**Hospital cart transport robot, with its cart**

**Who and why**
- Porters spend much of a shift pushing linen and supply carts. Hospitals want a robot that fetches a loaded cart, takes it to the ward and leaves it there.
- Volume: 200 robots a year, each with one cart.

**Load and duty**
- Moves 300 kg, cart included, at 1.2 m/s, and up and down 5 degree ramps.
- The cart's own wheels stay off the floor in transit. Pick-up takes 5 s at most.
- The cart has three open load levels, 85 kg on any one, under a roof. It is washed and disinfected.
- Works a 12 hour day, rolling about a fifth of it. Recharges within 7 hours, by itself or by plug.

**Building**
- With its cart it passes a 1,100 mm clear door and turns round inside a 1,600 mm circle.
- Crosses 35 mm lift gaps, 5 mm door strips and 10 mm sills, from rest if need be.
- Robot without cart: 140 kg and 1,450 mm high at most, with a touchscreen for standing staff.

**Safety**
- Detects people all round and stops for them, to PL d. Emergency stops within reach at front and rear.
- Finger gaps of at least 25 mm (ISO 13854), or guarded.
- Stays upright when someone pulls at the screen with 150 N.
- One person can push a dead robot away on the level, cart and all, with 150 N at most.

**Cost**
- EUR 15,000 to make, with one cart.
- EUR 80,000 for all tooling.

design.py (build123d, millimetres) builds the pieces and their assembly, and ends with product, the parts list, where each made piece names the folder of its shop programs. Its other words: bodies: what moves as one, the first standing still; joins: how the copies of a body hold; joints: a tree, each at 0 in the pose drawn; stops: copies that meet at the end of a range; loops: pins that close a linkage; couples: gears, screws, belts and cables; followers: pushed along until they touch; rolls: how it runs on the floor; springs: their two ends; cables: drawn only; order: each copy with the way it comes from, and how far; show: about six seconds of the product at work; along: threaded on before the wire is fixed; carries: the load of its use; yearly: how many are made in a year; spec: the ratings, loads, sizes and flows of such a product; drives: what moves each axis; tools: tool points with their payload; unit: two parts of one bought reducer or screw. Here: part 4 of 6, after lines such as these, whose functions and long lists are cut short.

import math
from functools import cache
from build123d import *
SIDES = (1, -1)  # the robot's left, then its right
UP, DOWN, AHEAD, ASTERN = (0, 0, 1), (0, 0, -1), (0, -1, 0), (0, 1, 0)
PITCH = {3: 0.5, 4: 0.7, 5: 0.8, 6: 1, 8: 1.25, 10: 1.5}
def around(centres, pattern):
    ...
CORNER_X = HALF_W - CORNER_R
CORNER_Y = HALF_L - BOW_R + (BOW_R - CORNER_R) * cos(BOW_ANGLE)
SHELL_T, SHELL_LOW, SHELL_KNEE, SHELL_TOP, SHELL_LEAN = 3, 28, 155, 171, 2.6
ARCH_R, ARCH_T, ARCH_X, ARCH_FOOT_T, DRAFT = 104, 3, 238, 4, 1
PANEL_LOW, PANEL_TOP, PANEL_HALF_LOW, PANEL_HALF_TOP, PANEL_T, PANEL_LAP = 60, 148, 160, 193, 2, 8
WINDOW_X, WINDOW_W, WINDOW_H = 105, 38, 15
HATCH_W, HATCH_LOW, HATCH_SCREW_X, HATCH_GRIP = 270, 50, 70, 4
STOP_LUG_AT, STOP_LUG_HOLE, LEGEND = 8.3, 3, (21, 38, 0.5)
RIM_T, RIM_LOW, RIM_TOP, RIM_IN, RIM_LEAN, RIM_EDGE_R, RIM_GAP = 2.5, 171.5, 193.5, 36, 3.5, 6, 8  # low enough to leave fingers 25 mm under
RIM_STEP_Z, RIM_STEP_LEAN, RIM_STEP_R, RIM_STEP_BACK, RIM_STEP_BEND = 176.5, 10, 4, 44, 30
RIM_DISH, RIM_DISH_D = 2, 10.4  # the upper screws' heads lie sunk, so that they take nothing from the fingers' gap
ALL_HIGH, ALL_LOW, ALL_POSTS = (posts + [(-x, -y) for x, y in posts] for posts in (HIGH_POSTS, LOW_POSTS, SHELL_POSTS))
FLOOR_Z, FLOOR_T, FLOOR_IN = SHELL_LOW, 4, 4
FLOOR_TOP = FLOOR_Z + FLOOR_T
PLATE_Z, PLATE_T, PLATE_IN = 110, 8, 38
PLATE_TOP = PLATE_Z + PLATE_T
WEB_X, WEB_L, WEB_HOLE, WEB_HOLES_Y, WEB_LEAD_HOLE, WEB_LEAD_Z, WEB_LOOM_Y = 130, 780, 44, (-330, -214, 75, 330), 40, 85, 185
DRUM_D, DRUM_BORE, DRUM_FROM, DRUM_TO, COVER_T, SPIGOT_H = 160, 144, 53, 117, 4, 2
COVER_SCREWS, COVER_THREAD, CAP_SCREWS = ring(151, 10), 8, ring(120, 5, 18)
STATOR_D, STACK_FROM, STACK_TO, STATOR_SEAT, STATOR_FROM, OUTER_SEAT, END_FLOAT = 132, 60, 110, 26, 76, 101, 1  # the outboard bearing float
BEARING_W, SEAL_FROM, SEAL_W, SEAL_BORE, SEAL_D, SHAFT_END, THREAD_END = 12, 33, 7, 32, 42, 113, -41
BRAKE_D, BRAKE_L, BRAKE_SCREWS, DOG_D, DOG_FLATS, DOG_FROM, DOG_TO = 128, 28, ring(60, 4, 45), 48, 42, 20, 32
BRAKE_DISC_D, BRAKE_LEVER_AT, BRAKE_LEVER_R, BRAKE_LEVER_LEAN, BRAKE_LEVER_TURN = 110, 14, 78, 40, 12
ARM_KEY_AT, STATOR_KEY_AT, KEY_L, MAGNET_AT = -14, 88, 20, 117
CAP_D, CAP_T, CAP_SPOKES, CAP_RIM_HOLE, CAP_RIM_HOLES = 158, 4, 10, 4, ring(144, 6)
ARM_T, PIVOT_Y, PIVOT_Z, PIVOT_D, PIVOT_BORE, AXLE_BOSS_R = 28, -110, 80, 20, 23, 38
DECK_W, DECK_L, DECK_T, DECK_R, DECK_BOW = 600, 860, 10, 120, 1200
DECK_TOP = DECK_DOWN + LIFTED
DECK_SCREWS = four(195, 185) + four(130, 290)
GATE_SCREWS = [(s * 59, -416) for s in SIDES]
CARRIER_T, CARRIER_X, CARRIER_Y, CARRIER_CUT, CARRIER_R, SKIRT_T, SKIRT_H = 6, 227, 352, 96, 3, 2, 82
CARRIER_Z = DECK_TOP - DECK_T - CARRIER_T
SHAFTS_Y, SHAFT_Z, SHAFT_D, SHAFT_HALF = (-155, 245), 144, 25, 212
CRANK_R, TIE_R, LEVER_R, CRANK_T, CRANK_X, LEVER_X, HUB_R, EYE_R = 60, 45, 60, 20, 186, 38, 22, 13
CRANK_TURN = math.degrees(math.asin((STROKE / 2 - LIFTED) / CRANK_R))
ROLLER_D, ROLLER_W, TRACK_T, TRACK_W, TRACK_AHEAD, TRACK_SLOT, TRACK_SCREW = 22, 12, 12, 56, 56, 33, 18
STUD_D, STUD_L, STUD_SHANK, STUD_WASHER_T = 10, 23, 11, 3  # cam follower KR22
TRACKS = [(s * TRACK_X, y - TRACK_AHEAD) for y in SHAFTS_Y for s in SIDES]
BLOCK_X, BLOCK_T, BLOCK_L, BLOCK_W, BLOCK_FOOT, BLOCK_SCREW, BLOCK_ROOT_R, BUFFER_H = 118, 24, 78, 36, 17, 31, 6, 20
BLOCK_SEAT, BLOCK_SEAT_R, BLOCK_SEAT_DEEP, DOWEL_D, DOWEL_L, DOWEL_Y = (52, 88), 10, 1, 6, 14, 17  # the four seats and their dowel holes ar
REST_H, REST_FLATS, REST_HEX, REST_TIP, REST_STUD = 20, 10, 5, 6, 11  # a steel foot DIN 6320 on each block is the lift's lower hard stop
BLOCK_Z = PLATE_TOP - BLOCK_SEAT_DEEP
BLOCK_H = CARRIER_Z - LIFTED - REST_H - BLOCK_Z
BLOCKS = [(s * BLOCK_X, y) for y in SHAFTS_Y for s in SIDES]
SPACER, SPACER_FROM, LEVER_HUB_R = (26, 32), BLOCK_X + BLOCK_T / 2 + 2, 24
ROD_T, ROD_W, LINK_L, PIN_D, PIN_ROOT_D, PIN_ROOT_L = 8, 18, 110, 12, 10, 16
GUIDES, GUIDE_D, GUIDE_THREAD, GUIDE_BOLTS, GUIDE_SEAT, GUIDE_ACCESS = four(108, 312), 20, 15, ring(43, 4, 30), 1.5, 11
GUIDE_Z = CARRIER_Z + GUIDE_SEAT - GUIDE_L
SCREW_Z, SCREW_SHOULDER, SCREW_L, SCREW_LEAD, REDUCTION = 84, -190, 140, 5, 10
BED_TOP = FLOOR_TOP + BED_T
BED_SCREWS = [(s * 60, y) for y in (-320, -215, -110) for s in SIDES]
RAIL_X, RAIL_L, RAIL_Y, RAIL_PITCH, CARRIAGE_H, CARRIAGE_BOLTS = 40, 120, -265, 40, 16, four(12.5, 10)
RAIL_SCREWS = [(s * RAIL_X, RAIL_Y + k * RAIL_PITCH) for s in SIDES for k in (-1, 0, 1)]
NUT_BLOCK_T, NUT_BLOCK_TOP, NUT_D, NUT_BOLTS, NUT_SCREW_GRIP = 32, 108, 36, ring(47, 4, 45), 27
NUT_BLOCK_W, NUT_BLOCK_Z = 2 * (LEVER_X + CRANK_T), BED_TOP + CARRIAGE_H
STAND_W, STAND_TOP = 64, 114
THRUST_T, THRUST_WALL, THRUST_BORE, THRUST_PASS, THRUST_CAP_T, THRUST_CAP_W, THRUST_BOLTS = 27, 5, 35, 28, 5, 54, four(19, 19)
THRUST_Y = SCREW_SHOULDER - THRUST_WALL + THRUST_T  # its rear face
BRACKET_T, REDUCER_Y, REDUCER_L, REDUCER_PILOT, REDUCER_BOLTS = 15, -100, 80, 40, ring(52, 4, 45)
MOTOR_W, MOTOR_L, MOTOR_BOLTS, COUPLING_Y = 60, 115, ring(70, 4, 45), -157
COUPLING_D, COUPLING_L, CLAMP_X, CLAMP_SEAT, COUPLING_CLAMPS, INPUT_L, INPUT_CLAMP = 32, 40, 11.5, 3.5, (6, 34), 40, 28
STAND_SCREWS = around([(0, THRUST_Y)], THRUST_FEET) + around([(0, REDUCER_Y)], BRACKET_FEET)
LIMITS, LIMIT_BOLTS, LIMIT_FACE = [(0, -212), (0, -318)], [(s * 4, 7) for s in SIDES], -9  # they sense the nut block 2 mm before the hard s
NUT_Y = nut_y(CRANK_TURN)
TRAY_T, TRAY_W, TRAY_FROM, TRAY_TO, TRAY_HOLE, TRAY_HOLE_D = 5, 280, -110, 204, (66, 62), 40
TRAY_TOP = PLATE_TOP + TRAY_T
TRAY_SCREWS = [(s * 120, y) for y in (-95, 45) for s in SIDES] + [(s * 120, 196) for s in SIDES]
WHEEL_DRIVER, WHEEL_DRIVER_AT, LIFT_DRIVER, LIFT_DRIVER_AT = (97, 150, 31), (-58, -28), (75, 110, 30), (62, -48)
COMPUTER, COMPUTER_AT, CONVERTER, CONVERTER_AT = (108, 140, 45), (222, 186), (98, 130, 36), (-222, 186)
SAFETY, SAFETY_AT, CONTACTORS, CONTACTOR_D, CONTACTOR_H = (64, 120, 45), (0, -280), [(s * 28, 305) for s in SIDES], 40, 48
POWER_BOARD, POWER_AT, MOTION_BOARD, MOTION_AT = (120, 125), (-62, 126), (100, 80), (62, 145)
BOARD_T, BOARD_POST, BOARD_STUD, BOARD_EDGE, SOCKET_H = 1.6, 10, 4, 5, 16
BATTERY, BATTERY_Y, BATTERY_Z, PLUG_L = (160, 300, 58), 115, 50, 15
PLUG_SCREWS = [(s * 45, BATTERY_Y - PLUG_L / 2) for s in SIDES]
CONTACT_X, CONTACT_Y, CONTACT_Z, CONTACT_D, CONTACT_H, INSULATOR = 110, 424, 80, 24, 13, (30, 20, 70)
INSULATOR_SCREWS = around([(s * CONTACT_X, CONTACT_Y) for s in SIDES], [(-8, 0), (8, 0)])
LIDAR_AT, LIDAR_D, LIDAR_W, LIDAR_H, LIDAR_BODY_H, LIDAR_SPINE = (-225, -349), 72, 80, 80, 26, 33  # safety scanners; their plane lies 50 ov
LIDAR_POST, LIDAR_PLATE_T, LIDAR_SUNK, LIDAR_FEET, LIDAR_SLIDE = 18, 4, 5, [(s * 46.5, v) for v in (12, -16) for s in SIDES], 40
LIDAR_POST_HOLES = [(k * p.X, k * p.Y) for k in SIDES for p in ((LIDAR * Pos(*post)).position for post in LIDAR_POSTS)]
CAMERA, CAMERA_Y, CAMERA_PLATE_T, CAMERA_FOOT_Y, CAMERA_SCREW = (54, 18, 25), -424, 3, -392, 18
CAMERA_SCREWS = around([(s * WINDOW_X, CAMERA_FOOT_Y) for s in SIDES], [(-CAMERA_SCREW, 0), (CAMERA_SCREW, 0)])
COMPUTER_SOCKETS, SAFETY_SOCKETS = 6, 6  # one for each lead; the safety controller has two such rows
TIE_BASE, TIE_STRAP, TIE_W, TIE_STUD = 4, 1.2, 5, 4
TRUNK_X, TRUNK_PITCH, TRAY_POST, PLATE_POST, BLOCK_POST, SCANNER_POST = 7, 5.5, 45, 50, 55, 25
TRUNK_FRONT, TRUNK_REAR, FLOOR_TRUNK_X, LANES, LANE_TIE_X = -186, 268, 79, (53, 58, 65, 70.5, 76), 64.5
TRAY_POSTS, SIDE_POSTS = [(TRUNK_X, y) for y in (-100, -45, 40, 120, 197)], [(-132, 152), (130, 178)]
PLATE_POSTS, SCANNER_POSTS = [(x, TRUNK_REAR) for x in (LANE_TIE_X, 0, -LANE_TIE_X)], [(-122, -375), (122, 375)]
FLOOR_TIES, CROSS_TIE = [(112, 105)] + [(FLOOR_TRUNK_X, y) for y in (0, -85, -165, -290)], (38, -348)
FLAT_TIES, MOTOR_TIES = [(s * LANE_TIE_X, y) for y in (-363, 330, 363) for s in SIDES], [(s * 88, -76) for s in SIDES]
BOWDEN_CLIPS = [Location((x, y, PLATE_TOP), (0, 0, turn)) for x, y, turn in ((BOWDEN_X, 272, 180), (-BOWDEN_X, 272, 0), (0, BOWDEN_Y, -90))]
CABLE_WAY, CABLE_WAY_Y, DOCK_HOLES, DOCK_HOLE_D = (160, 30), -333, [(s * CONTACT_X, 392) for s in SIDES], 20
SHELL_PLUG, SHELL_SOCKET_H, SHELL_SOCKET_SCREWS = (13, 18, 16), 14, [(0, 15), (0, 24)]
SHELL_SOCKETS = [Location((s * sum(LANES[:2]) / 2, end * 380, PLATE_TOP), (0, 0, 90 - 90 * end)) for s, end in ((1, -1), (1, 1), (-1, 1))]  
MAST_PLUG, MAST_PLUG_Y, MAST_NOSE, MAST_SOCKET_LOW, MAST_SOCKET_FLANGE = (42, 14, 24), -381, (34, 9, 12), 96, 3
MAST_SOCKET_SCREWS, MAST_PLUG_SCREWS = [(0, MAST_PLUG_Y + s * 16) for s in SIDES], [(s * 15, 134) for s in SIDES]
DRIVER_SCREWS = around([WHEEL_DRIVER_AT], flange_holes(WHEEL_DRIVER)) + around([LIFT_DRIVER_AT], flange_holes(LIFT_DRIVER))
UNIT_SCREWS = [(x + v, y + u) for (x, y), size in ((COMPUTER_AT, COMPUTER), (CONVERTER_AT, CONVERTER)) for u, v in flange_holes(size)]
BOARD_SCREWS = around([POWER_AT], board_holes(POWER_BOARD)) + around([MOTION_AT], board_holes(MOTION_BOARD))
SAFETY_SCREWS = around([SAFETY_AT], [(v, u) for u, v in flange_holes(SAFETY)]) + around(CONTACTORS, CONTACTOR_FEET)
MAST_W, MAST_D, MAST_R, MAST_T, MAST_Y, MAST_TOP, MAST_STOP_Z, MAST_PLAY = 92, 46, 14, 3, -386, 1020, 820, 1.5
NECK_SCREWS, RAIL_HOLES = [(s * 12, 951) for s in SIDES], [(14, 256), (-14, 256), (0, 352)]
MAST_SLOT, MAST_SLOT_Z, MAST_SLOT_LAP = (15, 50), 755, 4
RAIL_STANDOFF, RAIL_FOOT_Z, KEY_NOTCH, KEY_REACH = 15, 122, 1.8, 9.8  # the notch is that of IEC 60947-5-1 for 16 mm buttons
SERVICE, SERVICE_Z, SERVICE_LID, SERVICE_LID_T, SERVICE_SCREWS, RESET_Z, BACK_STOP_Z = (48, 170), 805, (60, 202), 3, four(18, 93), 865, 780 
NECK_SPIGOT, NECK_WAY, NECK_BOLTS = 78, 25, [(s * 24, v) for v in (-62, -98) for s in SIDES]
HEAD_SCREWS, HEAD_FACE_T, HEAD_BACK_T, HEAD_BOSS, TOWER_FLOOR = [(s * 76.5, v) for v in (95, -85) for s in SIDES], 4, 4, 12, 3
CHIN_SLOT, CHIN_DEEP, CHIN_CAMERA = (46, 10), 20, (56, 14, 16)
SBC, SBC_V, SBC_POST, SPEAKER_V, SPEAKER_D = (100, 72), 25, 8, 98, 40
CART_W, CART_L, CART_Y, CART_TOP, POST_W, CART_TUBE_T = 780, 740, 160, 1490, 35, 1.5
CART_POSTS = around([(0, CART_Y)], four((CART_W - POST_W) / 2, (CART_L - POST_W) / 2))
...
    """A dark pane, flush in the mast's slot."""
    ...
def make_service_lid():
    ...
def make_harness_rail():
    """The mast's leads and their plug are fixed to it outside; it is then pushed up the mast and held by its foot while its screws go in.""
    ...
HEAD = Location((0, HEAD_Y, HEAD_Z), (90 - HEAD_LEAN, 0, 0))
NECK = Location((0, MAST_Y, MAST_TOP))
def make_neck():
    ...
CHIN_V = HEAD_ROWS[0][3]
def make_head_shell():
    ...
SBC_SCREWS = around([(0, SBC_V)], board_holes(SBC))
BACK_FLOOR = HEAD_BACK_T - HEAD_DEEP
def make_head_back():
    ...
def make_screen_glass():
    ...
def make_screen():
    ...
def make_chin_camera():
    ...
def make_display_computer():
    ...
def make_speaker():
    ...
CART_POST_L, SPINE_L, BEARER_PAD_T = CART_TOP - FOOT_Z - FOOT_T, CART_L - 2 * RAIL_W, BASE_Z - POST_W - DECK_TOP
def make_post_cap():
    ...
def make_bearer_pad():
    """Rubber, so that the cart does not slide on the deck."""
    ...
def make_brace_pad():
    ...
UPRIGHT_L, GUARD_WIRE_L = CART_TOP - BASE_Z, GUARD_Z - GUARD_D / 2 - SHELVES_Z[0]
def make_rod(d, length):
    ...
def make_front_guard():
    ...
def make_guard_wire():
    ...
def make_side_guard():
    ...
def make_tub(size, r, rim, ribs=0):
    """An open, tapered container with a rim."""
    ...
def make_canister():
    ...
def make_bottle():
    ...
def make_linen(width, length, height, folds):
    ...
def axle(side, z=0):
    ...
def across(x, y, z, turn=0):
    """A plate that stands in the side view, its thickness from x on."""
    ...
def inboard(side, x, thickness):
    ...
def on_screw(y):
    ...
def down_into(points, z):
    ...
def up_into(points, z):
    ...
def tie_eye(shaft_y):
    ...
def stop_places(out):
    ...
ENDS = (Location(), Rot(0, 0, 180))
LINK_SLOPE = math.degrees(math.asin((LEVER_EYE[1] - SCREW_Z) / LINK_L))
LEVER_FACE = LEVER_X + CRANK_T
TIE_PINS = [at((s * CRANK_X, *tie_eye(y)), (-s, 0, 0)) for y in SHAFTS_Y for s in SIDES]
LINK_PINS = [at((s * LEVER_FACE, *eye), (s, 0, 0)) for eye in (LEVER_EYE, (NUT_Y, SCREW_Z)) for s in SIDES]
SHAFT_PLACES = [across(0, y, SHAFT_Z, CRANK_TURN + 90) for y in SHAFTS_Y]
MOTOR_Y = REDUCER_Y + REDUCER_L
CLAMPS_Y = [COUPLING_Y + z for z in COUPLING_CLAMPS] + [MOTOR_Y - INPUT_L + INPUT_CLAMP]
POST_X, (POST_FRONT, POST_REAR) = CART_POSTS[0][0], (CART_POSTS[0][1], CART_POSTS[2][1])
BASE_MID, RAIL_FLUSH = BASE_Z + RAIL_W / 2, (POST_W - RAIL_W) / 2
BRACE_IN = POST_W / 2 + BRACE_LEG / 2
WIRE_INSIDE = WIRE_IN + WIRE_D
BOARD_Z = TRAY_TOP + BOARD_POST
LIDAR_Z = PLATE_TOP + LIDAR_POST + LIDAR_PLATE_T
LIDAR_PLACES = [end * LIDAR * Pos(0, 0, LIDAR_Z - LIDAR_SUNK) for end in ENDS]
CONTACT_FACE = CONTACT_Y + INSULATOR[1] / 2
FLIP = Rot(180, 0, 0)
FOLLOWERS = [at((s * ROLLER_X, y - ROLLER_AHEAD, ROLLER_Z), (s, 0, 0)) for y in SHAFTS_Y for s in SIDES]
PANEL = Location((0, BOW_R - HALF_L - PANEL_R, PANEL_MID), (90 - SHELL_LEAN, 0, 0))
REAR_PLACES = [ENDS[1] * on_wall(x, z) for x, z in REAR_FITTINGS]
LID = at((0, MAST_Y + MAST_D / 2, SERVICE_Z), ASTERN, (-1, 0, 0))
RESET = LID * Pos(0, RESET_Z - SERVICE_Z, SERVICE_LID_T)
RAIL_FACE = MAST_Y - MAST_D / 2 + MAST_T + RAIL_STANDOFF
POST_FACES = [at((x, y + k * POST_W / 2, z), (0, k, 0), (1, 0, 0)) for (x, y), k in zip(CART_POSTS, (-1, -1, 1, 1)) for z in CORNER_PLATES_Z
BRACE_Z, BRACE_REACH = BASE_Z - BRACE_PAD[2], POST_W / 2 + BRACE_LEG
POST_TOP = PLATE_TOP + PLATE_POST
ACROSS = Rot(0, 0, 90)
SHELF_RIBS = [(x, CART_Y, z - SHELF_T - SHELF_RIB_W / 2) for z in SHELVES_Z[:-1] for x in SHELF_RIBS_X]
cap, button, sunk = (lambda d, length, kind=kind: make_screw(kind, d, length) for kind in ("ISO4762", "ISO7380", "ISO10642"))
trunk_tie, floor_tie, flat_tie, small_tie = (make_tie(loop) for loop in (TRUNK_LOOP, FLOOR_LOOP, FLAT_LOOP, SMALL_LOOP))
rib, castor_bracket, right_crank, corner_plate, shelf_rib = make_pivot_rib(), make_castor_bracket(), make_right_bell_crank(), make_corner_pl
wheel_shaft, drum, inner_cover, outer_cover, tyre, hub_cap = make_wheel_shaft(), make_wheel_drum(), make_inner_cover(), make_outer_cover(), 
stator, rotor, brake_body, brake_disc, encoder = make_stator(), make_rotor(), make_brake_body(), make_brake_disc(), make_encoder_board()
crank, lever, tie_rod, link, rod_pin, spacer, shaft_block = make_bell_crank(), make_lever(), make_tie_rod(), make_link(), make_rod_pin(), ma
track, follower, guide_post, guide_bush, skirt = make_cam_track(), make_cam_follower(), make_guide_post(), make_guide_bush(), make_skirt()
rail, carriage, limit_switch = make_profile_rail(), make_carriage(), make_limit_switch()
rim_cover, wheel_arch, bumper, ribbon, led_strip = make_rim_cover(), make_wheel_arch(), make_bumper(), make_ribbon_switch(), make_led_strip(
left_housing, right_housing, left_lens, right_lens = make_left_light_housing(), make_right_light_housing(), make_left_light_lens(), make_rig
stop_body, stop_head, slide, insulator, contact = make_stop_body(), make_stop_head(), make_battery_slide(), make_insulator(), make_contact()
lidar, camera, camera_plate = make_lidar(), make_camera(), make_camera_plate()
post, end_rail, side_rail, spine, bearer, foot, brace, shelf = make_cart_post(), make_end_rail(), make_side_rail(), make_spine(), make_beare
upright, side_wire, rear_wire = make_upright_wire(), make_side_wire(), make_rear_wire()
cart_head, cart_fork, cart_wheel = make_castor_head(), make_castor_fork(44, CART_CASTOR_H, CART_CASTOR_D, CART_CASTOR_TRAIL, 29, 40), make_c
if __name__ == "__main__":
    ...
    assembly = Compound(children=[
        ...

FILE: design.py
        *[axle(s, DRUM_TO + COVER_T) * hub_cap for s in SIDES],  # Hub cap
        *[axle(s, DRUM_TO + COVER_T + CAP_T - 1.5) * Pos(x, y) * button(3, 8) for s in SIDES for x, y in CAP_SCREWS],  # Hub cap screw
        *[axle(s, DRUM_FROM - BEARING_W) * make_inner_ring(25, 47, BEARING_W) for s in SIDES],  # Inboard bearing inner ring
        *[axle(s, DRUM_FROM - BEARING_W) * make_outer_ring(25, 47, BEARING_W) for s in SIDES],  # Inboard bearing outer ring
        *[axle(s, DRUM_FROM + 0.05) * make_bore_circlip(49.5, 1.75, 4.4) for s in SIDES],  # Bearing circlip
        *[axle(s, OUTER_SEAT) * make_inner_ring(20, 42, BEARING_W) for s in SIDES],  # Outboard bearing inner ring
        *[axle(s, OUTER_SEAT) * make_outer_ring(20, 42, BEARING_W) for s in SIDES],  # Outboard bearing outer ring
        *[axle(s, SEAL_FROM) * make_shaft_seal() for s in SIDES],  # Shaft seal
        *[axle(s, SHAFT_END) * encoder for s in SIDES],  # Encoder board
        *[axle(s, MAGNET_AT + 1.25) * make_rod(6, 2.5) for s in SIDES],  # Encoder magnet
        *[axle(s) * brake_body for s in SIDES],  # Wheel brake
        *[axle(s) * brake_disc for s in SIDES],  # Brake disc
        *[axle(s) * Rot(0, 0, s * BRAKE_LEVER_LEAN) * make_brake_lever() for s in SIDES],  # Brake lever
        *[axle(s, -ARM_T) * Pos(x, y) * FLIP * cap(5, 35) for s in SIDES for x, y in BRAKE_SCREWS],  # Brake screw
        Pos(0, 0, FLOOR_TOP) * make_drive_bed(),  # Drive bed-1
        *[place * button(6, 12) for place in up_into(BED_SCREWS, FLOOR_Z)],  # Bed screw
        *[Pos(s * RAIL_X, RAIL_Y, BED_TOP) * rail for s in SIDES],  # Profile rail
        *[Pos(s * RAIL_X, NUT_Y, BED_TOP) * carriage for s in SIDES],  # Carriage
        *[place * cap(3, 12) for place in down_into(RAIL_SCREWS, BED_TOP + 5.5)],  # Rail screw
        *[place * end * limit_switch for place, end in zip(down_into(LIMITS, BED_TOP), ENDS)],  # Limit switch
        *[place * cap(3, 16) for place in down_into(LIMIT_SCREWS, BED_TOP + 10)],  # Limit switch screw
        on_screw(THRUST_Y) * make_thrust_block(),  # Thrust block-1
        on_screw(THRUST_Y) * make_thrust_cap(),  # Thrust cap-1
        *[on_screw(THRUST_Y + THRUST_CAP_T) * Pos(x, y) * button(5, 16) for x, y in THRUST_BOLTS],  # Thrust cap screw
        *[on_screw(SCREW_SHOULDER + 11 * k) * make_inner_ring(15, THRUST_BORE, 11) for k in (0, 1)],  # Thrust bearing inner ring
        *[on_screw(SCREW_SHOULDER + 11 * k) * make_outer_ring(15, THRUST_BORE, 11) for k in (0, 1)],  # Thrust bearing outer ring
        on_screw(SCREW_SHOULDER) * make_ball_screw(),  # Ball screw-1
        on_screw(THRUST_Y) * make_slotted_nut(15, 25, 8),  # Screw lock nut-1
        on_screw(NUT_Y + NUT_BLOCK_T / 2) * make_ball_nut(),  # Ball nut-1
        on_screw(NUT_Y + NUT_BLOCK_T / 2) * make_nut_block(),  # Nut block-1
        *[on_screw(NUT_Y + NUT_BLOCK_T / 2 + 10) * Pos(x, y) * cap(6, 20) for x, y in NUT_BOLTS],  # Ball nut screw
        *[Pos(x, NUT_Y + y, NUT_BLOCK_Z + NUT_SCREW_GRIP) * cap(3, 30) for x, y in CARRIAGE_SCREWS],  # Carriage screw
        on_screw(COUPLING_Y) * make_coupling(),  # Coupling-1
        *[on_screw(y) * clamp_screw(0) * cap(4, 12) for y in CLAMPS_Y],  # Clamp screw
        on_screw(REDUCER_Y) * make_reducer_bracket(),  # Reducer bracket-1
        *[place * sunk(6, 20) for place in up_into(STAND_SCREWS, FLOOR_TOP)],  # Stand screw
        on_screw(REDUCER_Y) * make_reducer_case(),  # Reducer case-1
        on_screw(REDUCER_Y) * make_reducer_output(),  # Reducer output-1
        on_screw(MOTOR_Y - INPUT_L) * make_reducer_input(),  # Reducer input-1
        *[on_screw(REDUCER_Y - BRACKET_T) * Pos(x, y) * FLIP * cap(5, 25) for x, y in REDUCER_BOLTS],  # Reducer screw
        on_screw(MOTOR_Y) * make_motor_case(),  # Lift motor-1
        on_screw(MOTOR_Y) * make_motor_rotor(),  # Lift motor rotor-1
        *[on_screw(MOTOR_Y + 7) * Pos(x, y) * cap(4, 16) for x, y in MOTOR_BOLTS],  # Motor screw
        SHAFT_PLACES[0] * make_front_shaft(),  # Front shaft-1
        SHAFT_PLACES[1] * make_rear_shaft(),  # Rear shaft-1
        *[place * Pos(SHAFT_KEY_FLOOR, 0, z) * make_key(SHAFT_KEY, 7, KEY_L, False) for place in SHAFT_PLACES for z in CRANK_KEYS],  # Crank key
        *[SHAFT_PLACES[0] * Pos(SHAFT_KEY_FLOOR, 0, z) * make_key(SHAFT_KEY, 7, KEY_L, False) for z in LEVER_KEYS],  # Lever key
        *[across(inboard(s, LEVER_X, CRANK_T), SHAFTS_Y[0], SHAFT_Z, CRANK_TURN) * lever for s in SIDES],  # Lever
        *[SHAFT_PLACES[0] * at((SHAFT_KEY_FLOOR + 7, 0, z), (1, 0, 0)) * Pos(0, 0, 8) * make_set_screw(6, 8) for z in LEVER_KEYS],  # Lever set screw
        *[across(x - BLOCK_T / 2, y, BLOCK_Z) * shaft_block for x, y in BLOCKS],  # Shaft block
        *[place * make_dowel() for place in down_into(BLOCK_DOWELS, BLOCK_Z - DOWEL_L / 2)],  # Block dowel
        *[at((x + k * BLOCK_T / 2, y, SHAFT_Z), (k, 0, 0)) * make_bush(25, 28, 11.5, 35) for x, y in BLOCKS for k in SIDES],  # Shaft bush
        *[place * cap(8, 25) for place in down_into(BLOCK_SCREWS, BLOCK_Z + BLOCK_FOOT)],  # Block screw
        *[place * make_rest_pad() for place in down_into(BLOCKS, BLOCK_Z + BLOCK_H)],  # Rest pad
        *[at((s * SPACER_FROM, y, SHAFT_Z), (s, 0, 0)) * spacer for y in SHAFTS_Y for s in SIDES],  # Shaft spacer
        *[across(CRANK_X, y, SHAFT_Z, CRANK_TURN) * crank for y in SHAFTS_Y],  # Bell crank
        *[across(-CRANK_X - CRANK_T, y, SHAFT_Z, CRANK_TURN) * right_crank for y in SHAFTS_Y],  # Right bell crank
        *[at((s * (CLIP_AT + 0.05), y, SHAFT_Z), (s, 0, 0)) * make_circlip(23.9, 1.2, 3) for y in SHAFTS_Y for s in SIDES],  # Shaft circlip
        *[place * follower for place in FOLLOWERS],  # Cam follower
        *[place * sleeve(STUD_D + 0.2, 20, STUD_WASHER_T, -STUD_WASHER_T) for place in FOLLOWERS],  # Follower washer
        *[place * rod_pin for place in TIE_PINS + LINK_PINS],  # Rod pin
        *[place * Pos(0, 0, 1) * FLIP * make_bush(PIN_D, 14, 9, 20) for place in TIE_PINS + LINK_PINS],  # Rod bush
        *[place * Pos(0, 0, ROD_T + 1.35) * make_circlip(11.5, 1, 1.8) for place in TIE_PINS + LINK_PINS],  # Rod circlip
        *[across(inboard(s, CRANK_X - 1 - ROD_T, ROD_T), *tie_eye(SHAFTS_Y[0])) * tie_rod for s in SIDES],  # Tie rod
        *[across(inboard(s, LEVER_FACE + 1, ROD_T), NUT_Y, SCREW_Z, LINK_SLOPE) * link for s in SIDES],  # Link
        *[place * guide_bush for place in down_into(GUIDES, PLATE_TOP)],  # Guide bush
        *[place * cap(5, 16) for place in down_into(around(GUIDES, GUIDE_BOLTS), PLATE_TOP + 8)],  # Guide bush screw
        Pos(0, 0, CARRIER_Z) * make_deck_frame(),  # Deck frame-1
        *[end * Pos(0, 0, CARRIER_Z + CARRIER_T - 2 - SKIRT_H) * skirt for end in ENDS],  # Skirt
        *[across(x - TRACK_T / 2, y, CARRIER_Z) * track for x, y in TRACKS],  # Cam track
        *[place * guide_post for place in down_into(GUIDES, GUIDE_Z)],  # Guide post
        *[place * sunk(6, 16) for place in down_into(TRACK_SCREWS + GUIDES, CARRIER_Z + CARRIER_T)],  # Deck frame screw
        *[place * sleeve(6.4, 28, 3) for place in up_into(GUIDES, GUIDE_Z)],  # Stop washer
        *[place * button(6, 16) for place in up_into(GUIDES, GUIDE_Z - 3)],  # Stop washer screw
        Pos(0, 0, DECK_TOP - DECK_T) * make_deck(),  # Deck-1
        *[place * sunk(6, 16) for place in down_into(DECK_SCREWS, DECK_TOP)],  # Deck screw
        Pos(0, 0, DECK_TOP - DECK_T) * make_deck_gate(),  # Deck gate-1
        *[place * sunk(4, 10) for place in down_into(GATE_SCREWS, DECK_TOP)],  # Gate screw
        Pos(0, 0, PLATE_TOP) * make_tray(),  # Electronics tray-1
        Pos(*TRAY_HOLE, PLATE_TOP) * make_grommet(TRAY_HOLE_D, TRAY_T),  # Grommet-1
        *[across(inboard(s, WEB_X, FLOOR_T), y, WEB_LEAD_Z) * make_grommet(WEB_LEAD_HOLE, FLOOR_T) for s, y in ((1, 0), (-1, 0), (1, WEB_LOOM_Y))],  # Web grommet
        *[place * make_grommet(DOCK_HOLE_D, PLATE_T) for place in down_into(DOCK_HOLES, PLATE_Z)],  # Dock grommet
        *[place * make_standoff(4, 7, TRAY_POST, 5) for place in down_into(TRAY_POSTS + SIDE_POSTS, TRAY_TOP)],  # Tray tie post
        *[place * make_standoff(4, 7, PLATE_POST, 8) for place in down_into(PLATE_POSTS, PLATE_TOP)],  # Plate tie post
        Pos(TRUNK_X, TRUNK_FRONT, STAND_TOP) * make_standoff(4, 7, BLOCK_POST, 6),  # Block tie post-1
        *[place * make_standoff(4, 7, SCANNER_POST, 8) for place in down_into(SCANNER_POSTS, PLATE_TOP)],  # Scanner tie post
        *[place * trunk_tie for place in down_into(TRAY_POSTS + PLATE_POSTS, POST_TOP) + [Pos(TRUNK_X, TRUNK_FRONT, STAND_TOP + BLOCK_POST)]],  # Trunk tie
        *[place * floor_tie for place in down_into(FLOOR_TIES, FLOOR_TOP) + [Pos(x, y, PLATE_TOP) * FLIP for x, y in MOTOR_TIES]],  # Tall tie
        *[place * flat_tie for place in down_into(FLAT_TIES, PLATE_TOP)],  # Flat tie
        *[place * ACROSS * small_tie for place in down_into(SIDE_POSTS, POST_TOP) + down_into(SCANNER_POSTS, PLATE_TOP + SCANNER_POST) + [Pos(*CROSS_TIE, FLOOR_TOP)]],  # Small tie
        *[place * make_bowden_clip() for place in BOWDEN_CLIPS],  # Bowden clip
        *[place * button(4, 8) for place in down_into(CLIP_SCREWS, PLATE_TOP + 1)],  # Clip screw
        *[place * make_shell_socket() for place in SHELL_SOCKETS],  # Shell socket
        *[place * Pos(0, 0, SHELL_SOCKET_H) * make_shell_plug() for place in SHELL_SOCKETS],  # Shell plug
        Pos(0, MAST_PLUG_Y, PLATE_Z) * make_mast_socket(),  # Mast socket-1
        *[place * button(4, 10) for place in down_into(SOCKET_SCREWS, PLATE_TOP + 3) + up_into(MAST_SOCKET_SCREWS, PLATE_Z - MAST_SOCKET_FLANGE)],  # Socket screw
        Pos(0, MAST_PLUG_Y, RAIL_FOOT_Z) * make_mast_plug(),  # Mast plug-1
        *[at((x, MAST_PLUG_Y + MAST_PLUG[1] / 2 - 5, z), ASTERN) * cap(3, 12) for x, z in MAST_PLUG_SCREWS],  # Mast plug screw
        *[place * button(5, 12) for place in down_into(TRAY_SCREWS, TRAY_TOP)],  # Tray screw
        Pos(*WHEEL_DRIVER_AT, TRAY_TOP) * make_unit(WHEEL_DRIVER),  # Wheel driver-1
        Location((*LIFT_DRIVER_AT, TRAY_TOP), (0, 0, 180)) * make_unit(LIFT_DRIVER),  # Lift driver-1
        *[place * button(4, 6) for place in down_into(DRIVER_SCREWS, TRAY_TOP + 2)],  # Driver screw
        Location((*COMPUTER_AT, FLOOR_TOP), (0, 0, -90)) * make_unit(COMPUTER, COMPUTER_SOCKETS),  # Navigation computer-1
        Location((*CONVERTER_AT, FLOOR_TOP), (0, 0, -90)) * make_unit(CONVERTER),  # Converter-1
        *[place * button(4, 6) for place in down_into(UNIT_SCREWS, FLOOR_TOP + 2)],  # Unit screw
        Location((*SAFETY_AT, PLATE_TOP), (0, 0, 90)) * make_unit(SAFETY, SAFETY_SOCKETS, 2),  # Safety controller-1
        *[place * make_contactor() for place in down_into(CONTACTORS, PLATE_TOP)],  # Contactor
        *[place * button(4, 8) for place in down_into(SAFETY_SCREWS, PLATE_TOP + 2)],  # Safety screw
        *[place * make_standoff(3, 5.5, BOARD_POST, BOARD_STUD) for place in down_into(BOARD_SCREWS, TRAY_TOP)],  # Board standoff
        Pos(*POWER_AT, BOARD_Z) * make_power_board(),  # Power board-1
        Pos(*MOTION_AT, BOARD_Z) * make_motion_board(),  # Motion board-1
        *[place * button(3, 6) for place in down_into(BOARD_SCREWS, BOARD_Z + BOARD_T)],  # Board screw
        *[Location((s * SLIDE_X, BATTERY_Y + BATTERY[1] / 2, FLOOR_TOP), (0, 0, 90 - 90 * s)) * slide for s in SIDES],  # Battery slide
        Pos(0, BATTERY_Y - PLUG_L / 2, FLOOR_TOP) * make_battery_plug(),  # Battery plug-1
        Pos(0, BATTERY_Y, BATTERY_Z) * make_battery(),  # Battery-1
        *[Pos(s * CONTACT_X, CONTACT_Y, FLOOR_TOP) * insulator for s in SIDES],  # Insulator
        *[at((s * CONTACT_X, CONTACT_FACE, CONTACT_Z), ASTERN) * contact for s in SIDES],  # Charging contact
        *[at((s * CONTACT_X, CONTACT_FACE - INSULATOR[1], CONTACT_Z), AHEAD) * make_nut(6, 10, 5.2) for s in SIDES],  # Contact nut

        *[place * button(5, 16) for place in up_into(SLIDE_SCREWS + PLUG_SCREWS + INSULATOR_SCREWS, FLOOR_Z)],  # Floor screw
        *[place * make_standoff(4, 7, LIDAR_POST, 8) for place in down_into(LIDAR_POST_HOLES, PLATE_TOP)],  # Lidar standoff
        *[place * Pos(0, 0, LIDAR_SUNK - LIDAR_PLATE_T) * make_lidar_plate() for place in LIDAR_PLACES],  # Lidar plate
        *[place * button(4, 10) for place in down_into(LIDAR_POST_HOLES, LIDAR_Z)],  # Lidar plate screw
        *[place * lidar for place in LIDAR_PLACES],  # Lidar
        *[place * Pos(0, 0, LIDAR_H) * make_pinch_pad() for place in LIDAR_PLACES],  # Pinch pad
        *[place * Pos(u, v, LIDAR_SUNK + 3) * button(4, 8) for place in LIDAR_PLACES for u, v in LIDAR_FEET],  # Lidar screw
        *[Pos(s * WINDOW_X, CAMERA_Y, PLATE_TOP) * camera_plate for s in SIDES],  # Camera plate
        *[Pos(s * WINDOW_X, CAMERA_Y, PLATE_TOP + CAMERA_PLATE_T) * camera for s in SIDES],  # Depth camera
        *[place * button(3, 8) for place in up_into(around([(s * WINDOW_X, CAMERA_Y) for s in SIDES], CAMERA_BOLTS), PLATE_TOP)],  # Camera screw
        *[place * button(4, 10) for place in down_into(CAMERA_SCREWS, PLATE_TOP + CAMERA_PLATE_T)],  # Camera plate screw
        *[end * wheel_arch for end in ENDS],  # Wheel arch
        *[place * button(4, 8) for place in down_into(ARCH_FEET, FLOOR_TOP + ARCH_FOOT_T)],  # Arch screw
        *[place * make_standoff(5, 8, SHELL_TOP - SHELL_T - PLATE_TOP, 8) for place in down_into(ALL_POSTS, PLATE_TOP)],  # Shell post
        ENDS[0] * make_front_shell(),  # Front shell-1
        ENDS[1] * make_rear_shell(),  # Rear shell-1
        PANEL * make_front_panel(),  # Front panel-1
        *[PANEL * Pos(0, 0, -PANEL_R) * Rot(0, s * math.degrees(math.asin(WINDOW_X / (PANEL_R - PANEL_T / 2))), 0) * Pos(0, 0, PANEL_R) * make_camera_cover() for s in SIDES],  # Camera cover
        *[end * left_housing for end in ENDS],  # Left light housing
        *[end * right_housing for end in ENDS],  # Right light housing
        *[end * left_lens for end in ENDS],  # Left light lens
        *[end * right_lens for end in ENDS],  # Right light lens
        *[end * turn * led_strip for end in ENDS for turn in (Location(), Pos(-CORNER_X, -CORNER_Y) * Rot(0, 0, -90) * Pos(-CORNER_X, CORNER_Y))],  # LED strip
        ENDS[0] * make_left_bezel(),  # Left bezel-1
        ENDS[0] * make_right_bezel(),  # Right bezel-1
        *[place * stop_body for place in stop_places(0)],  # Stop button
        *[place * stop_head for place in stop_places(0)],  # Stop button head
        *[place * FLIP * sleeve(16, 20, 4) for place in stop_places(-MAST_T)],  # Stop button nut
        REAR_PLACES[3] * sleeve(*LEGEND),  # Stop legend-1
        REAR_PLACES[0] * make_panel_fitting(3),  # Main switch-1
        REAR_PLACES[1] * make_panel_fitting(5),  # Charge socket-1
        REAR_PLACES[2] * make_release_barrel(),  # Release barrel-1
        REAR_PLACES[2] * make_release_handle(),  # Release handle-1
        RESET * make_panel_fitting(3),  # Reset button-1
        *[place * FLIP * make_nut(16, 19, 2.8) for place in [fitting * Pos(0, 0, -SHELL_T - 0.05) for fitting in REAR_PLACES[:3]] + [RESET * Pos(0, 0, -SERVICE_LID_T)]],  # Panel nut
        *[end * ribbon for end in ENDS],  # Ribbon switch
        *[end * bumper for end in ENDS],  # Bumper
        ENDS[1] * make_rear_hatch(),  # Rear hatch-1
        *[at((s * HATCH_SCREW_X, PLATE_END + HATCH_GRIP, PLATE_Z + PLATE_T / 2), ASTERN) * cap(4, 12) for s in SIDES],  # Hatch screw
        *[place * make_standoff(5, 8, RIM_TOP - RIM_DISH - RIM_T - SHELL_TOP, 8) for place in down_into(ALL_HIGH, SHELL_TOP)],  # Rim post
        *[place * sleeve(5.3, 10, RIM_STEP_Z - RIM_T - SHELL_TOP) for place in down_into(ALL_LOW, SHELL_TOP)],  # Rim spacer
        *[end * rim_cover for end in ENDS],  # Rim cover
        *[place * make_flat_head_screw(10) for place in down_into(ALL_HIGH, RIM_TOP - RIM_DISH)],  # Rim screw
        *[place * make_flat_head_screw(16) for place in down_into(ALL_LOW, RIM_STEP_Z)],  # Low rim screw
        Pos(0, MAST_Y, PLATE_TOP) * make_mast(),  # Mast-1
        *[place * cap(8, 30) for place in up_into(MAST_SCREWS, PLATE_Z)],  # Mast screw
        at((0, RAIL_FACE + MAST_T, RAIL_FOOT_Z), AHEAD, (1, 0, 0)) * make_harness_rail(),  # Harness rail-1
        *[at((x, RAIL_FACE, z), AHEAD) * make_standoff(3, 5.5, RAIL_STANDOFF, BOARD_STUD) for x, z in RAIL_HOLES],  # Harness standoff
        *[at((x, MAST_Y - MAST_D / 2, z), AHEAD) * sunk(3, 8) for x, z in RAIL_HOLES],  # Harness rail screw
        *[at((x, MAST_Y - MAST_D / 2, z), AHEAD) * sunk(3, 8) for x, z in NECK_SCREWS],  # Mast face screw
        Pos(0, MAST_Y, PLATE_TOP) * Location(on_mast(MAST_SLOT_Z)) * make_mast_window(),  # Mast window-1
        LID * make_service_lid(),  # Service lid-1
        *[LID * Pos(x, v, SERVICE_LID_T) * button(3, 8) for x, v in SERVICE_SCREWS],  # Service lid screw
        NECK * make_neck(),  # Neck-1
        HEAD * make_head_back(),  # Head back-1
        *[HEAD * Pos(x, v, BACK_FLOOR) * button(4, 12) for x, v in NECK_BOLTS],  # Neck screw
        HEAD * Pos(0, SBC_V, BACK_FLOOR + SBC_POST) * make_display_computer(),  # Display computer-1
        *[HEAD * Pos(x, v, BACK_FLOOR + SBC_POST + BOARD_T) * make_tapping_screw(2.9, 9.5) for x, v in SBC_SCREWS],  # Computer screw
        HEAD * Pos(0, SPEAKER_V, BACK_FLOOR) * make_speaker(),  # Speaker-1
        HEAD * make_head_shell(),  # Head shell-1
        *[HEAD * Pos(x, v, -HEAD_BOSS) * FLIP * make_insert(3, 5) for x, v in HEAD_SCREWS],  # Head insert
        *[HEAD * Pos(x, v, -HEAD_BOSS - TOWER_FLOOR) * FLIP * button(3, 8) for x, v in HEAD_SCREWS],  # Head screw
        HEAD * make_screen_glass(),  # Screen glass-1
        HEAD * make_screen(),  # Screen-1
        HEAD * Pos(0, CHIN_V + 0.1, -CHIN_DEEP - 0.1) * make_chin_camera(),  # Chin camera-1
        *[Location((x, y, CART_TOP - CART_POST_L / 2), (0, 0, 180 * (y > CART_Y))) * post for x, y in CART_POSTS],  # Cart post
        *[place * corner_plate for place in POST_FACES],  # Corner plate
        *[place * Pos(0, 0, CORNER_PLATE[2]) * make_blind_rivet(CORNER_PLATE[2] + CART_TUBE_T) for place in POST_FACES],  # Corner rivet
        *[Location((x, y, FOOT_Z), (0, 0, 180 * (x < 0))) * foot for x, y in CART_CASTORS],  # Cart foot
        *[place * make_post_cap() for place in down_into(CART_POSTS, CART_TOP)],  # Post cap
        *[across(0, y, z) * end_rail for y, z in ((POST_FRONT - RAIL_FLUSH, BASE_MID), (POST_REAR + RAIL_FLUSH, BASE_MID), (POST_REAR + RAIL_FLUSH, LOW_RAIL_Z))],  # End rail
        *[at((s * (POST_X + RAIL_FLUSH), CART_Y, z), ASTERN) * side_rail for z in (BASE_MID, LOW_RAIL_Z) for s in SIDES],  # Side rail
        *[at((s * SPINE_X, CART_Y, BASE_MID), ASTERN, (1, 0, 0)) * spine for s in SIDES],  # Spine
        *[at((s * (POST_X - BRACE_IN), POST_FRONT, BRACE_Z - BRACE_LEG / 2), (0, s, 0), (s, 0, -1)) * brace for s in SIDES],  # Brace
        *[at((s * POST_X, POST_REAR - BRACE_IN, BRACE_Z - BRACE_LEG / 2), (-1, 0, 0), (0, 1, -1)) * brace for s in SIDES],  # Brace
        *[Pos(s * (POST_X - BRACE_REACH), POST_FRONT, BRACE_Z) * make_brace_pad() for s in SIDES],  # Brace pad
        *[Location((s * POST_X, POST_REAR - BRACE_REACH, BRACE_Z), (0, 0, 90)) * make_brace_pad() for s in SIDES],  # Brace pad
        *[Pos(0, CART_Y, z) * shelf for z in SHELVES_Z],  # Shelf
        *[at(place, ASTERN, (1, 0, 0)) * shelf_rib for place in SHELF_RIBS],  # Shelf rib
        *[Pos(x, CART_Y + y, CART_TOP - UPRIGHT_L / 2) * upright for x, y in WIRES],  # Upright wire
        *[at((s * (CART_W / 2 - WIRE_INSIDE), CART_Y, z), ASTERN) * side_wire for s in SIDES for z in SIDE_WIRES_Z],  # Side wire
        *[across(0, CART_Y + CART_L / 2 - WIRE_INSIDE, z) * rear_wire for z in REAR_WIRES_Z],  # Rear wire
        across(0, POST_FRONT, GUARD_Z) * make_front_guard(),  # Front guard-1
        *[Pos(x, POST_FRONT, SHELVES_Z[0] + GUARD_WIRE_L / 2) * make_guard_wire() for x in GUARD_WIRES_X],  # Guard wire
        *[at((s * (CART_W / 2 - WIRE_IN - (WIRE_D + GUARD_D) / 2), CART_Y, GUARD_Z + GUARD_D), ASTERN) * make_side_guard() for s in SIDES],  # Side guard
        *[across(0, y, BASE_Z - POST_W / 2) * bearer for y in BEARERS_Y],  # Bearer
        *[at((s * BEARER_L / 2, y, BASE_Z - POST_W / 2), (s, 0, 0), UP) * make_post_cap() for y in BEARERS_Y for s in SIDES],  # Bearer cap
        *[Pos(0, y, DECK_TOP) * make_bearer_pad() for y in BEARERS_Y],  # Bearer pad
        *[place * cart_head for place in down_into(CART_CASTORS, FOOT_Z)],  # Cart castor head
        *[place * cart_fork for place in down_into(CART_CASTORS, FOOT_Z)],  # Cart castor fork
        *[across(x, y + CART_CASTOR_TRAIL, CART_CLEAR + CART_CASTOR_D / 2) * cart_wheel for x, y in CART_CASTORS],  # Cart castor wheel
        Pos(*TOTE_AT, SHELVES_Z[0]) * make_tub(TOTE, 12, 22, 3),  # Tote-1
        Pos(*LINEN_BOX_AT, SHELVES_Z[0]) * make_tub(LINEN_BOX, 30, 120),  # Linen box-1
        Pos(*BIN_AT, SHELVES_Z[1]) * make_tub(BIN, 15, 18),  # Bin-1
        *[place * make_canister() for place in down_into(CANISTERS, SHELVES_Z[1])],  # Canister
        *[place * make_bottle() for place in down_into(BOTTLES, SHELVES_Z[1])],  # Bottle
        Pos(*TOWELS_AT, SHELVES_Z[1]) * make_linen(*TOWELS),  # Towels-1
        Pos(*SHEETS_AT, SHELVES_Z[1]) * make_linen(*SHEETS),  # Sheets-1
        Pos(*SCRUBS_AT, SHELVES_Z[2]) * make_linen(*SCRUBS),  # Scrubs-1
        *[place * make_linen(*GOWNS) for place in down_into(GOWNS_AT, SHELVES_Z[2])],  # Gowns
    ])


# ---------------------------------------------------------------- product
def copies(name, count, first=1):
    return [f"{name}-{k}" for k in range(first, first + count)]


def share(name, count, index):
    """The copies of one side, corner or station, where each has `count` of them."""
    return copies(name, count, (index - 1) * count + 1)


def made(material, finish, **more):
    return {"material": material, "finish": finish, **more}


def bought(name, material, finish, grams, threads=None, **more):
    return {"bought": name, "material": material, "finish": finish, "grams": grams, **({"threads": threads} if threads else {}), **more}


def thread(male, d, start, end, x=0, y=0, pitch=None):
    return {"male": male, "d": d, "pitch": pitch or PITCH[d], "from": [x, y, start], "to": [x, y, end]}


def clamp_thread(z):
    return {"male": False, "d": 4, "pitch": PITCH[4], "from": [CLAMP_X, 0.75, z], "to": [CLAMP_X, 11, z]}


def standoff(d, length, stud, grams):
    return bought(f"hexagon standoff male-female M{d} x {length}", "brass", "nickel", grams, [thread(True, d, 0, -stud), thread(False, d, length, length - stud - 2)])


def bush(size, flange, grams):
    return bought(f"flanged composite bush {size}, flange {flange}", "mild steel strip with sintered bronze and PTFE lining", "tin-plated steel", grams)


def circlip(size, groove, grams):
    return bought(f"shaft circlip DIN 471 {size}, groove {groove}", "spring steel", "blackened spring steel", grams, flexible=True)


S235, S355, C45, ALU, STAINLESS = "mild steel S235", "structural steel S355", "steel C45", "aluminium 6061-T6", "stainless steel 304"
BLACK, ZINC, BRIGHT, SILVER, BLACK_PLASTIC, BRUSHED = "#1b1b1d paint", "zinc steel", "aluminium", "#d3d4d8 paint", "#151517 plastic", "brushed stainless steel"
MADE = {
    **dict.fromkeys(("Floor plate", "Top plate", "Frame web", "Frame gusset", "Corner stay", "Pivot lug", "Pivot rib"), made(S355, BLACK)),
    **dict.fromkeys(("Deck frame", "Skirt"), made(S235, BLACK)),
    **dict.fromkeys(("Swing arm", "Wheel drum", "Drive bed", "Thrust block", "Nut block", "Reducer bracket", "Shaft block", "Shaft spacer", "Electronics tray", "Camera plate", "Harness rail"), made(ALU, BRIGHT)),
    **dict.fromkeys(("Inner cover", "Outer cover"), made(ALU, "black anodised aluminium")),
    **dict.fromkeys(("Pivot pin", "Spring post", "Axle spacer", "Front shaft", "Rear shaft", "Rod pin"), made(C45, "blackened steel")),
    **dict.fromkeys(("Bell crank", "Right bell crank", "Lever", "Tie rod", "Link", "Thrust cap", "Castor bracket", "Lidar plate"), made(S355, ZINC)),
    **dict.fromkeys(("Hub cap", "Wheel arch", "Rear hatch"), made("ABS", BLACK_PLASTIC)),
    **dict.fromkeys(("Left light housing", "Right light housing", "Camera cover", "Mast window"), made("PA12", BLACK_PLASTIC)),
    **dict.fromkeys(("Left light lens", "Right light lens"), made("resin", "#19e0e6 plastic")),
    **dict.fromkeys(("Left bezel", "Right bezel"), made("PA12", "#e8c018 paint")),
    **dict.fromkeys(("Front shell", "Rear shell"), made("ABS", SILVER)),
    **dict.fromkeys(("Head shell", "Head back"), made("PC-ABS", "#ececee plastic")),
    **dict.fromkeys(("Power board", "Motion board"), made("FR4", "green")),
    **dict.fromkeys(("Battery slide", "Insulator", "Spring plunger"), made("acetal (POM)", BLACK_PLASTIC)),
    "Wheel spring": made("spring steel", "blackened steel"),
    "Tyre": made("rubber NR", "black rubber"),
    **dict.fromkeys(("Wheel shaft", "Cam track"), made("alloy steel 42CrMo4", "blackened steel")),
    "Guide post": made("hardened shaft steel", "ground steel"),
    **dict.fromkeys(("Deck", "Deck gate"), made(ALU, "#cfd0d2 paint")),
    "Charging contact": made("brass C360", "nickel"),
    "Front panel": made("PC", BLACK_PLASTIC),
    "Bumper": made("rubber EPDM", "black rubber"),
    "Rim cover": made("ABS", BLACK_PLASTIC),
    "Mast": made("aluminium 6063-T6", "#515155 paint"),
    **dict.fromkeys(("Neck", "Service lid"), made(ALU, "#515155 paint")),
    **dict.fromkeys(("Cart post", "Cart foot", "End rail", "Side rail", "Spine", "Bearer", "Brace", "Shelf", "Upright wire", "Side wire", "Rear wire", "Front guard", "Side guard"), made(STAINLESS, BRUSHED)),
    **dict.fromkeys(("Shelf rib", "Guard wire", "Brace pad", "Corner plate"), made(STAINLESS, BRUSHED)),
}
# Screws, nuts and studs of frame, wheels, lift, deck and mast are set with medium thread-locking adhesive.
STANDARD = {
    "ISO4762 M3x12": ["Rail screw", "Mast plug screw"], "ISO4762 M3x16": ["Limit switch screw"], "ISO4762 M3x30": ["Carriage screw"], "ISO4762 M4x12": ["Hatch screw", "Clamp screw"], "ISO4762 M4x16": ["Motor screw"],
    "ISO4762 M5x16": ["Guide bush screw"], "ISO4762 M5x25": ["Reducer screw"], "ISO4762 M5x35": ["Brake screw"], "ISO4762 M6x20": ["Ball nut screw"],
    "ISO4762 M8x25": ["Block screw"], "ISO4762 M8x30": ["Mast screw", "Castor bracket screw"],
    "ISO7380 M3x6": ["Board screw"], "ISO7380 M3x8": ["Hub cap screw", "Camera screw", "Head screw", "Service lid screw"], "ISO7380 M4x6": ["Driver screw", "Unit screw"], "ISO7380 M4x8": ["Lidar screw", "Arch screw", "Safety screw", "Clip screw"],
    "ISO7380 M4x10": ["Camera plate screw", "Lidar plate screw", "Socket screw"], "ISO7380 M4x12": ["Neck screw"], "ISO7380 M5x12": ["Tray screw"], "ISO7380 M5x16": ["Thrust cap screw", "Floor screw"],
    "ISO7380 M6x12": ["Bed screw"], "ISO7380 M6x16": ["Stop washer screw"], "ISO7380 M6x20": ["Spring post screw"], "ISO7380 M8x12": ["Castor screw"], "ISO7380 M8x16": ["Front castor screw"],
    "ISO10642 M3x8": ["Mast face screw", "Harness rail screw"], "ISO10642 M3x10": ["Inner cover screw", "Outer cover screw"], "ISO10642 M4x10": ["Gate screw"], "ISO10642 M6x16": ["Deck frame screw", "Deck screw"], "ISO10642 M6x20": ["Stand screw"],
    "ISO4026 M6x8": ["Lever set screw"], "TAPPING 2.9x9.5": ["Computer screw"], "ISO4032 M6": ["Contact nut"],
    "INSERT M3x5": ["Head insert"], "ISO2338 6x14": ["Block dowel"],
    "BEARING 6005": ["Inboard bearing inner ring", "Inboard bearing outer ring"], "BEARING 6004": ["Outboard bearing inner ring", "Outboard bearing outer ring"],
}
CASTOR, CART_CASTOR = "low heavy-duty swivel castor, top plate 100 x 70, 80 x 35 polyurethane on a steel hub, 250 kg", "swivel castor with brake, stem M10 x 12, 75 x 25 grey polyurethane, 100 kg"
SPRUNG_CASTOR = "spring-loaded swivel castor, top plate 100 x 70, 80 x 35 polyurethane on a steel hub, 250 kg, preload 1000 N, 35 N/mm, travel 9"
HUB_MOTOR = "frameless outer-rotor torque motor 144 x 50, 30 poles, 48 V, 2 N m/A, 20 N m rated, 50 N m peak, with thermistor"
BRAKE, ENCODER = "flat spring-applied brake 40 N m, 24 V 25 W, 6 W holding, 128 x 28, with hand release lever", "on-axis magnetic encoder kit, two independent sensors with a lead each, 4096 steps, 5 V"
BALL_SCREW, RAIL = "ball screw and nut 20 x 5, thread 140 long, 15.2 kN", "profile rail and carriage miniature 15, standard, 120 long, 4.61 kN"
REDUCER, SERVO = "planetary reducer 60, ratio 10, 15 N m", "servo motor 60, 48 V 200 W, 0.64 N m, 3000 rpm, with encoder and 24 V holding brake"
THRUST_BEARING, STOP = "angular contact ball bearing 7202 B, 15 x 35 x 11", "low emergency stop button 16 mm, 28 mm head, twist release, 2 NC, 60 V 1 A"
SCREEN, RELEASE = "touchscreen 10.1 inch with bonded cover glass, HDMI, touch and supply by USB, 5 V 4 W", "twist-lock pull handle 16 mm for two Bowden cables, stroke 16, with NC contact 24 V"
SHELL_CONNECTOR, MAST_CONNECTOR = "keyed latching connector with a screw-down socket, 14 poles, 60 V 5 A", "keyed blind-mate drawer connector, floating, 8 poles 3 A and shielded Ethernet"
PANEL_THREAD = [thread(True, 16, 0, -11, pitch=1)]
BOUGHT = {
    "Castor plate": bought(CASTOR, "zinc steel", ZINC, 320),
    "Castor fork": bought(CASTOR, "zinc steel", ZINC, 380),
    "Castor wheel": bought(CASTOR, "polyurethane", "#3a3a3c plastic", 450),
    "Sprung castor plate": bought(SPRUNG_CASTOR, "zinc steel", ZINC, 320),
    "Sprung castor fork": bought(SPRUNG_CASTOR, "zinc steel", ZINC, 380),
    "Sprung castor link": bought(SPRUNG_CASTOR, "zinc steel", ZINC, 100),
    "Castor spring": bought(SPRUNG_CASTOR, "spring steel", "blackened steel", 38),
    "Sprung castor wheel": bought(SPRUNG_CASTOR, "polyurethane", "#3a3a3c plastic", 450),
    "Pivot bush": bush("20 x 23 x 11.5", 30, 12),
    "Shaft bush": bush("25 x 28 x 11.5", 35, 14.7),
    "Rod bush": bush("12 x 14 x 9", 20, 4),
    "Pivot shim": bought("shim ring 20 x 28 x 1, steel, DIN 988", "steel", "bright steel", 2.4),
    "Pivot circlip": circlip("20 x 1.2", "19 x 1.3", 1.3),
    "Bearing circlip": bought("bore circlip DIN 472 47 x 1.75, groove 49.5 x 1.85", "spring steel", "blackened spring steel", 6.5, flexible=True),
    "Shaft circlip": circlip("25 x 1.2", "23.9 x 1.3", 1.8),
    "Rod circlip": circlip("12 x 1", "11.5 x 1.1", 0.5),
    "Droop pad": bought("rubber buffer ring 12.5 x 22 x 9", "rubber", "black rubber", 3),
    **dict.fromkeys(("Arm key", "Stator key"), bought("parallel key DIN 6885 A 8 x 7 x 20", "steel", "bright steel", 8)),
    "Axle washer": bought("plain washer 25 x 44 x 4", "steel", ZINC, 32),
    "Axle nut": bought("slotted round lock nut DIN 70852 M24 x 1.5", "steel", "blackened steel", 35, [thread(False, 24, 0, 7, pitch=1.5)]),
    **dict.fromkeys(("Crank key", "Lever key"), bought("parallel key DIN 6885 B 8 x 7 x 20", "steel", "bright steel", 8.8)),
    "Wheel stator": bought(HUB_MOTOR, "electrical steel and copper", "copper", 3700),
    "Wheel rotor": bought(HUB_MOTOR, "steel and neodymium", "grey steel", 930),
    "Shaft seal": bought("shaft seal 32 x 42 x 7, NBR", "rubber NBR", "black rubber", 8),
    "Encoder board": bought(ENCODER, "FR4", "green", 1.5),
    "Encoder magnet": bought("diametric magnet 6 x 2.5", "neodymium", "nickel", 0.5),
    "Wheel brake": bought(BRAKE, "steel", ZINC, 1900, [thread(False, 5, 0, 10, x, y) for x, y in BRAKE_SCREWS]),
    "Brake disc": bought(BRAKE, "friction lining on aluminium", "#5a4a3c plastic", 130),
    "Brake lever": bought(BRAKE, "steel", ZINC, 45),
    "Release barrel": bought(RELEASE, "brass", "nickel", 45, PANEL_THREAD),
    "Release handle": bought(RELEASE, "steel and pa6", BLACK_PLASTIC, 25),
    "Profile rail": bought(RAIL, "bearing steel", "ground steel", 127),
    "Carriage": bought(RAIL, "bearing steel", "ground steel", 59, [thread(False, 3, CARRIAGE_H, CARRIAGE_H - 4, x, y) for x, y in CARRIAGE_BOLTS]),
    "Limit switch": bought("inductive proximity switch, block 16 x 28 x 15, 4 mm on all metals, 24 V NC", "PBT", "#e07818 plastic", 15),
    "Thrust bearing inner ring": bought(THRUST_BEARING, "bearing steel", "ground steel", 14),
    "Thrust bearing outer ring": bought(THRUST_BEARING, "bearing steel", "ground steel", 31),
    "Ball screw": bought(BALL_SCREW, "bearing steel", "bright steel", 390, [thread(True, 15, 22, 32, pitch=1)]),
    "Ball nut": bought(BALL_SCREW, "bearing steel", "grey steel", 338),
    "Screw lock nut": bought("precision lock nut M15 x 1", "steel", "blackened steel", 19, [thread(False, 15, 0, 8, pitch=1)]),
    "Coupling": bought("clamping jaw coupling 32 x 40, bores 12 and 14, 12 N m", "aluminium", BRIGHT, 65, [clamp_thread(z) for z in COUPLING_CLAMPS]),
    "Reducer case": bought(REDUCER, "steel and aluminium", BRIGHT, 900, [thread(False, 5, 0, 11, x, y) for x, y in REDUCER_BOLTS] + [thread(False, 4, REDUCER_L, REDUCER_L - 10, x, y) for x, y in MOTOR_BOLTS]),
    "Reducer output": bought(REDUCER, "steel", "bright steel", 120),
    "Reducer input": bought(REDUCER, "steel", "bright steel", 110, [clamp_thread(INPUT_CLAMP)]),
    "Lift motor": bought(SERVO, "aluminium, steel and copper", BLACK, 1050),
    "Lift motor rotor": bought(SERVO, "steel", "bright steel", 350),
    "Bump pad": bought("rubber buffer 20 x 20, one stud M6 x 10", "rubber", "black rubber", 14, [thread(True, 6, 0, -10)]),
    "Rest pad": bought("foot DIN 6320, 20 high, stud M6 x 11", "steel", "blackened steel", 11, [thread(True, 6, 0, -REST_STUD)]),
    "Cam follower": bought("needle cam follower KR22, stud M10 x 1.25, hexagon socket", "bearing steel", "ground steel", 45, [thread(True, STUD_D, -STUD_SHANK, -STUD_L, pitch=1.25)]),
    "Follower washer": bought("hardened washer 10.2 x 20 x 3", "steel", "blackened steel", 5.5),
    "Guide bush": bought("self-aligning linear ball bush 20 x 32 x 42, flanged, 0.5 degrees, 882 N", "bearing steel", "ground steel", 180),
    "Stop washer": bought("thick washer 6.4 x 28 x 3", "steel", ZINC, 14),
    "Grommet": bought("rubber grommet for a 40 hole in 5 mm", "rubber", "black rubber", 7),
    "Web grommet": bought("rubber grommet for a 40 hole in 4 mm", "rubber", "black rubber", 7),
    "Dock grommet": bought("rubber grommet for a 20 hole in 8 mm", "rubber", "black rubber", 3),
    "Tray tie post": standoff(4, TRAY_POST, 5, 15),
    "Plate tie post": standoff(4, PLATE_POST, 8, 17),
    "Block tie post": standoff(4, BLOCK_POST, 6, 19),
    "Scanner tie post": standoff(4, SCANNER_POST, 8, 8),
    **dict.fromkeys(("Trunk tie", "Tall tie", "Flat tie", "Small tie"), bought("cable tie 5 wide on a screw-in saddle, stud M4 x 4", "PA66", "white plastic", 1, [thread(True, 4, 0, -TIE_STUD)])),
    "Bowden clip": bought("half saddle clip for a 4 mm cable, hole 4.5", "steel", ZINC, 2),
    "Shell socket": bought(SHELL_CONNECTOR, "PBT", BLACK_PLASTIC, 7),
    "Shell plug": bought(SHELL_CONNECTOR, "PBT", "grey plastic", 7),
    "Mast socket": bought(MAST_CONNECTOR, "PBT", BLACK_PLASTIC, 25),
    "Mast plug": bought(MAST_CONNECTOR, "PBT", "grey plastic", 22),
    "Safety controller": bought("safety controller 24 V 4 W, PL d, 20 safe inputs (IEC 61131-2 type 3), 2 encoder inputs for safe speed, 8 safe outputs, monitored reset and contactor feedback", "PA66", "#e8c018 plastic", 320),
    "Contactor": bought("sealed DC contactor 100 V 50 A, coil 24 V 2 W with suppressor, mirror contact", "PA66 and copper", BLACK_PLASTIC, 120),
    "Wheel driver": bought("dual hub servo driver 48 V, 2 x 15 A rated, 2 x 30 A peak, CAN, soft start, safe torque off, 24 V logic supply, two 24 V brake outputs with holding current", "aluminium", BLACK, 450),
    "Lift driver": bought("servo driver 48 V, 10 A rated, 20 A peak, CAN, soft start, safe torque off, 24 V logic supply, 24 V brake output", "aluminium", BLACK, 260),
    "Navigation computer": bought("fanless navigation computer 24 V 20 W, Ethernet, USB, CAN, Wi-Fi and 4G", "aluminium", "grey steel", 750),
    "Converter": bought("DC-DC converter 48 V to 24 V, 200 W", "aluminium", BRIGHT, 480),
    "Board standoff": standoff(3, BOARD_POST, BOARD_STUD, 2),
    "Lidar standoff": standoff(4, LIDAR_POST, 8, 6),
    "Harness standoff": standoff(3, RAIL_STANDOFF, BOARD_STUD, 3),
    "Shell post": standoff(5, 50, 8, 23),
    "Rim post": standoff(5, 18, 8, 8),
    "Rim spacer": bought("spacer 5.3 x 10 x 3", "aluminium", BRIGHT, 0.5),
    **{name: bought(f"ultra-low head socket screw M5 x {length}, head 9 x 1.5", "steel", "blackened steel", grams, [thread(True, 5, 0, -length)]) for name, length, grams in (("Rim screw", 10, 2), ("Low rim screw", 16, 2.7))},
    "Battery": bought("lithium-ion battery pack 48 V 16 Ah, 40 A, with protection board, thermistor, gauge on CAN and undercut grip", "aluminium and cells", "#2a62b8 plastic", 5600),
    "Battery plug": bought("blind-mate battery connector 60 V 50 A with 3 signal poles, on its block", "PBT", BLACK_PLASTIC, 120, [thread(False, 5, 0, 14, x) for x, _ in PLUG_SCREWS]),
    "Lidar": bought("safety laser scanner 80 x 80 x 80, 275 degrees, switched protective fields to 3 m, PL d, safe outputs, a safe input, Ethernet for navigation, 24 V 4 W", "aluminium and PC", BLACK_PLASTIC, 600),
    "Pinch pad": bought("self-adhesive pressure-sensitive switch pad 62 x 2, 24 V, with end resistor", "PVC", BLACK_PLASTIC, 8),
    "Depth camera": bought("stereo depth camera, USB 5 V 2 W", "aluminium", BLACK_PLASTIC, 45, [thread(False, 3, 0, 6, x, y) for x, y in CAMERA_BOLTS]),
    "LED strip": bought("flexible LED strip 24 V 1.5 W, cyan, 100 long", "polyimide", "white plastic", 3),
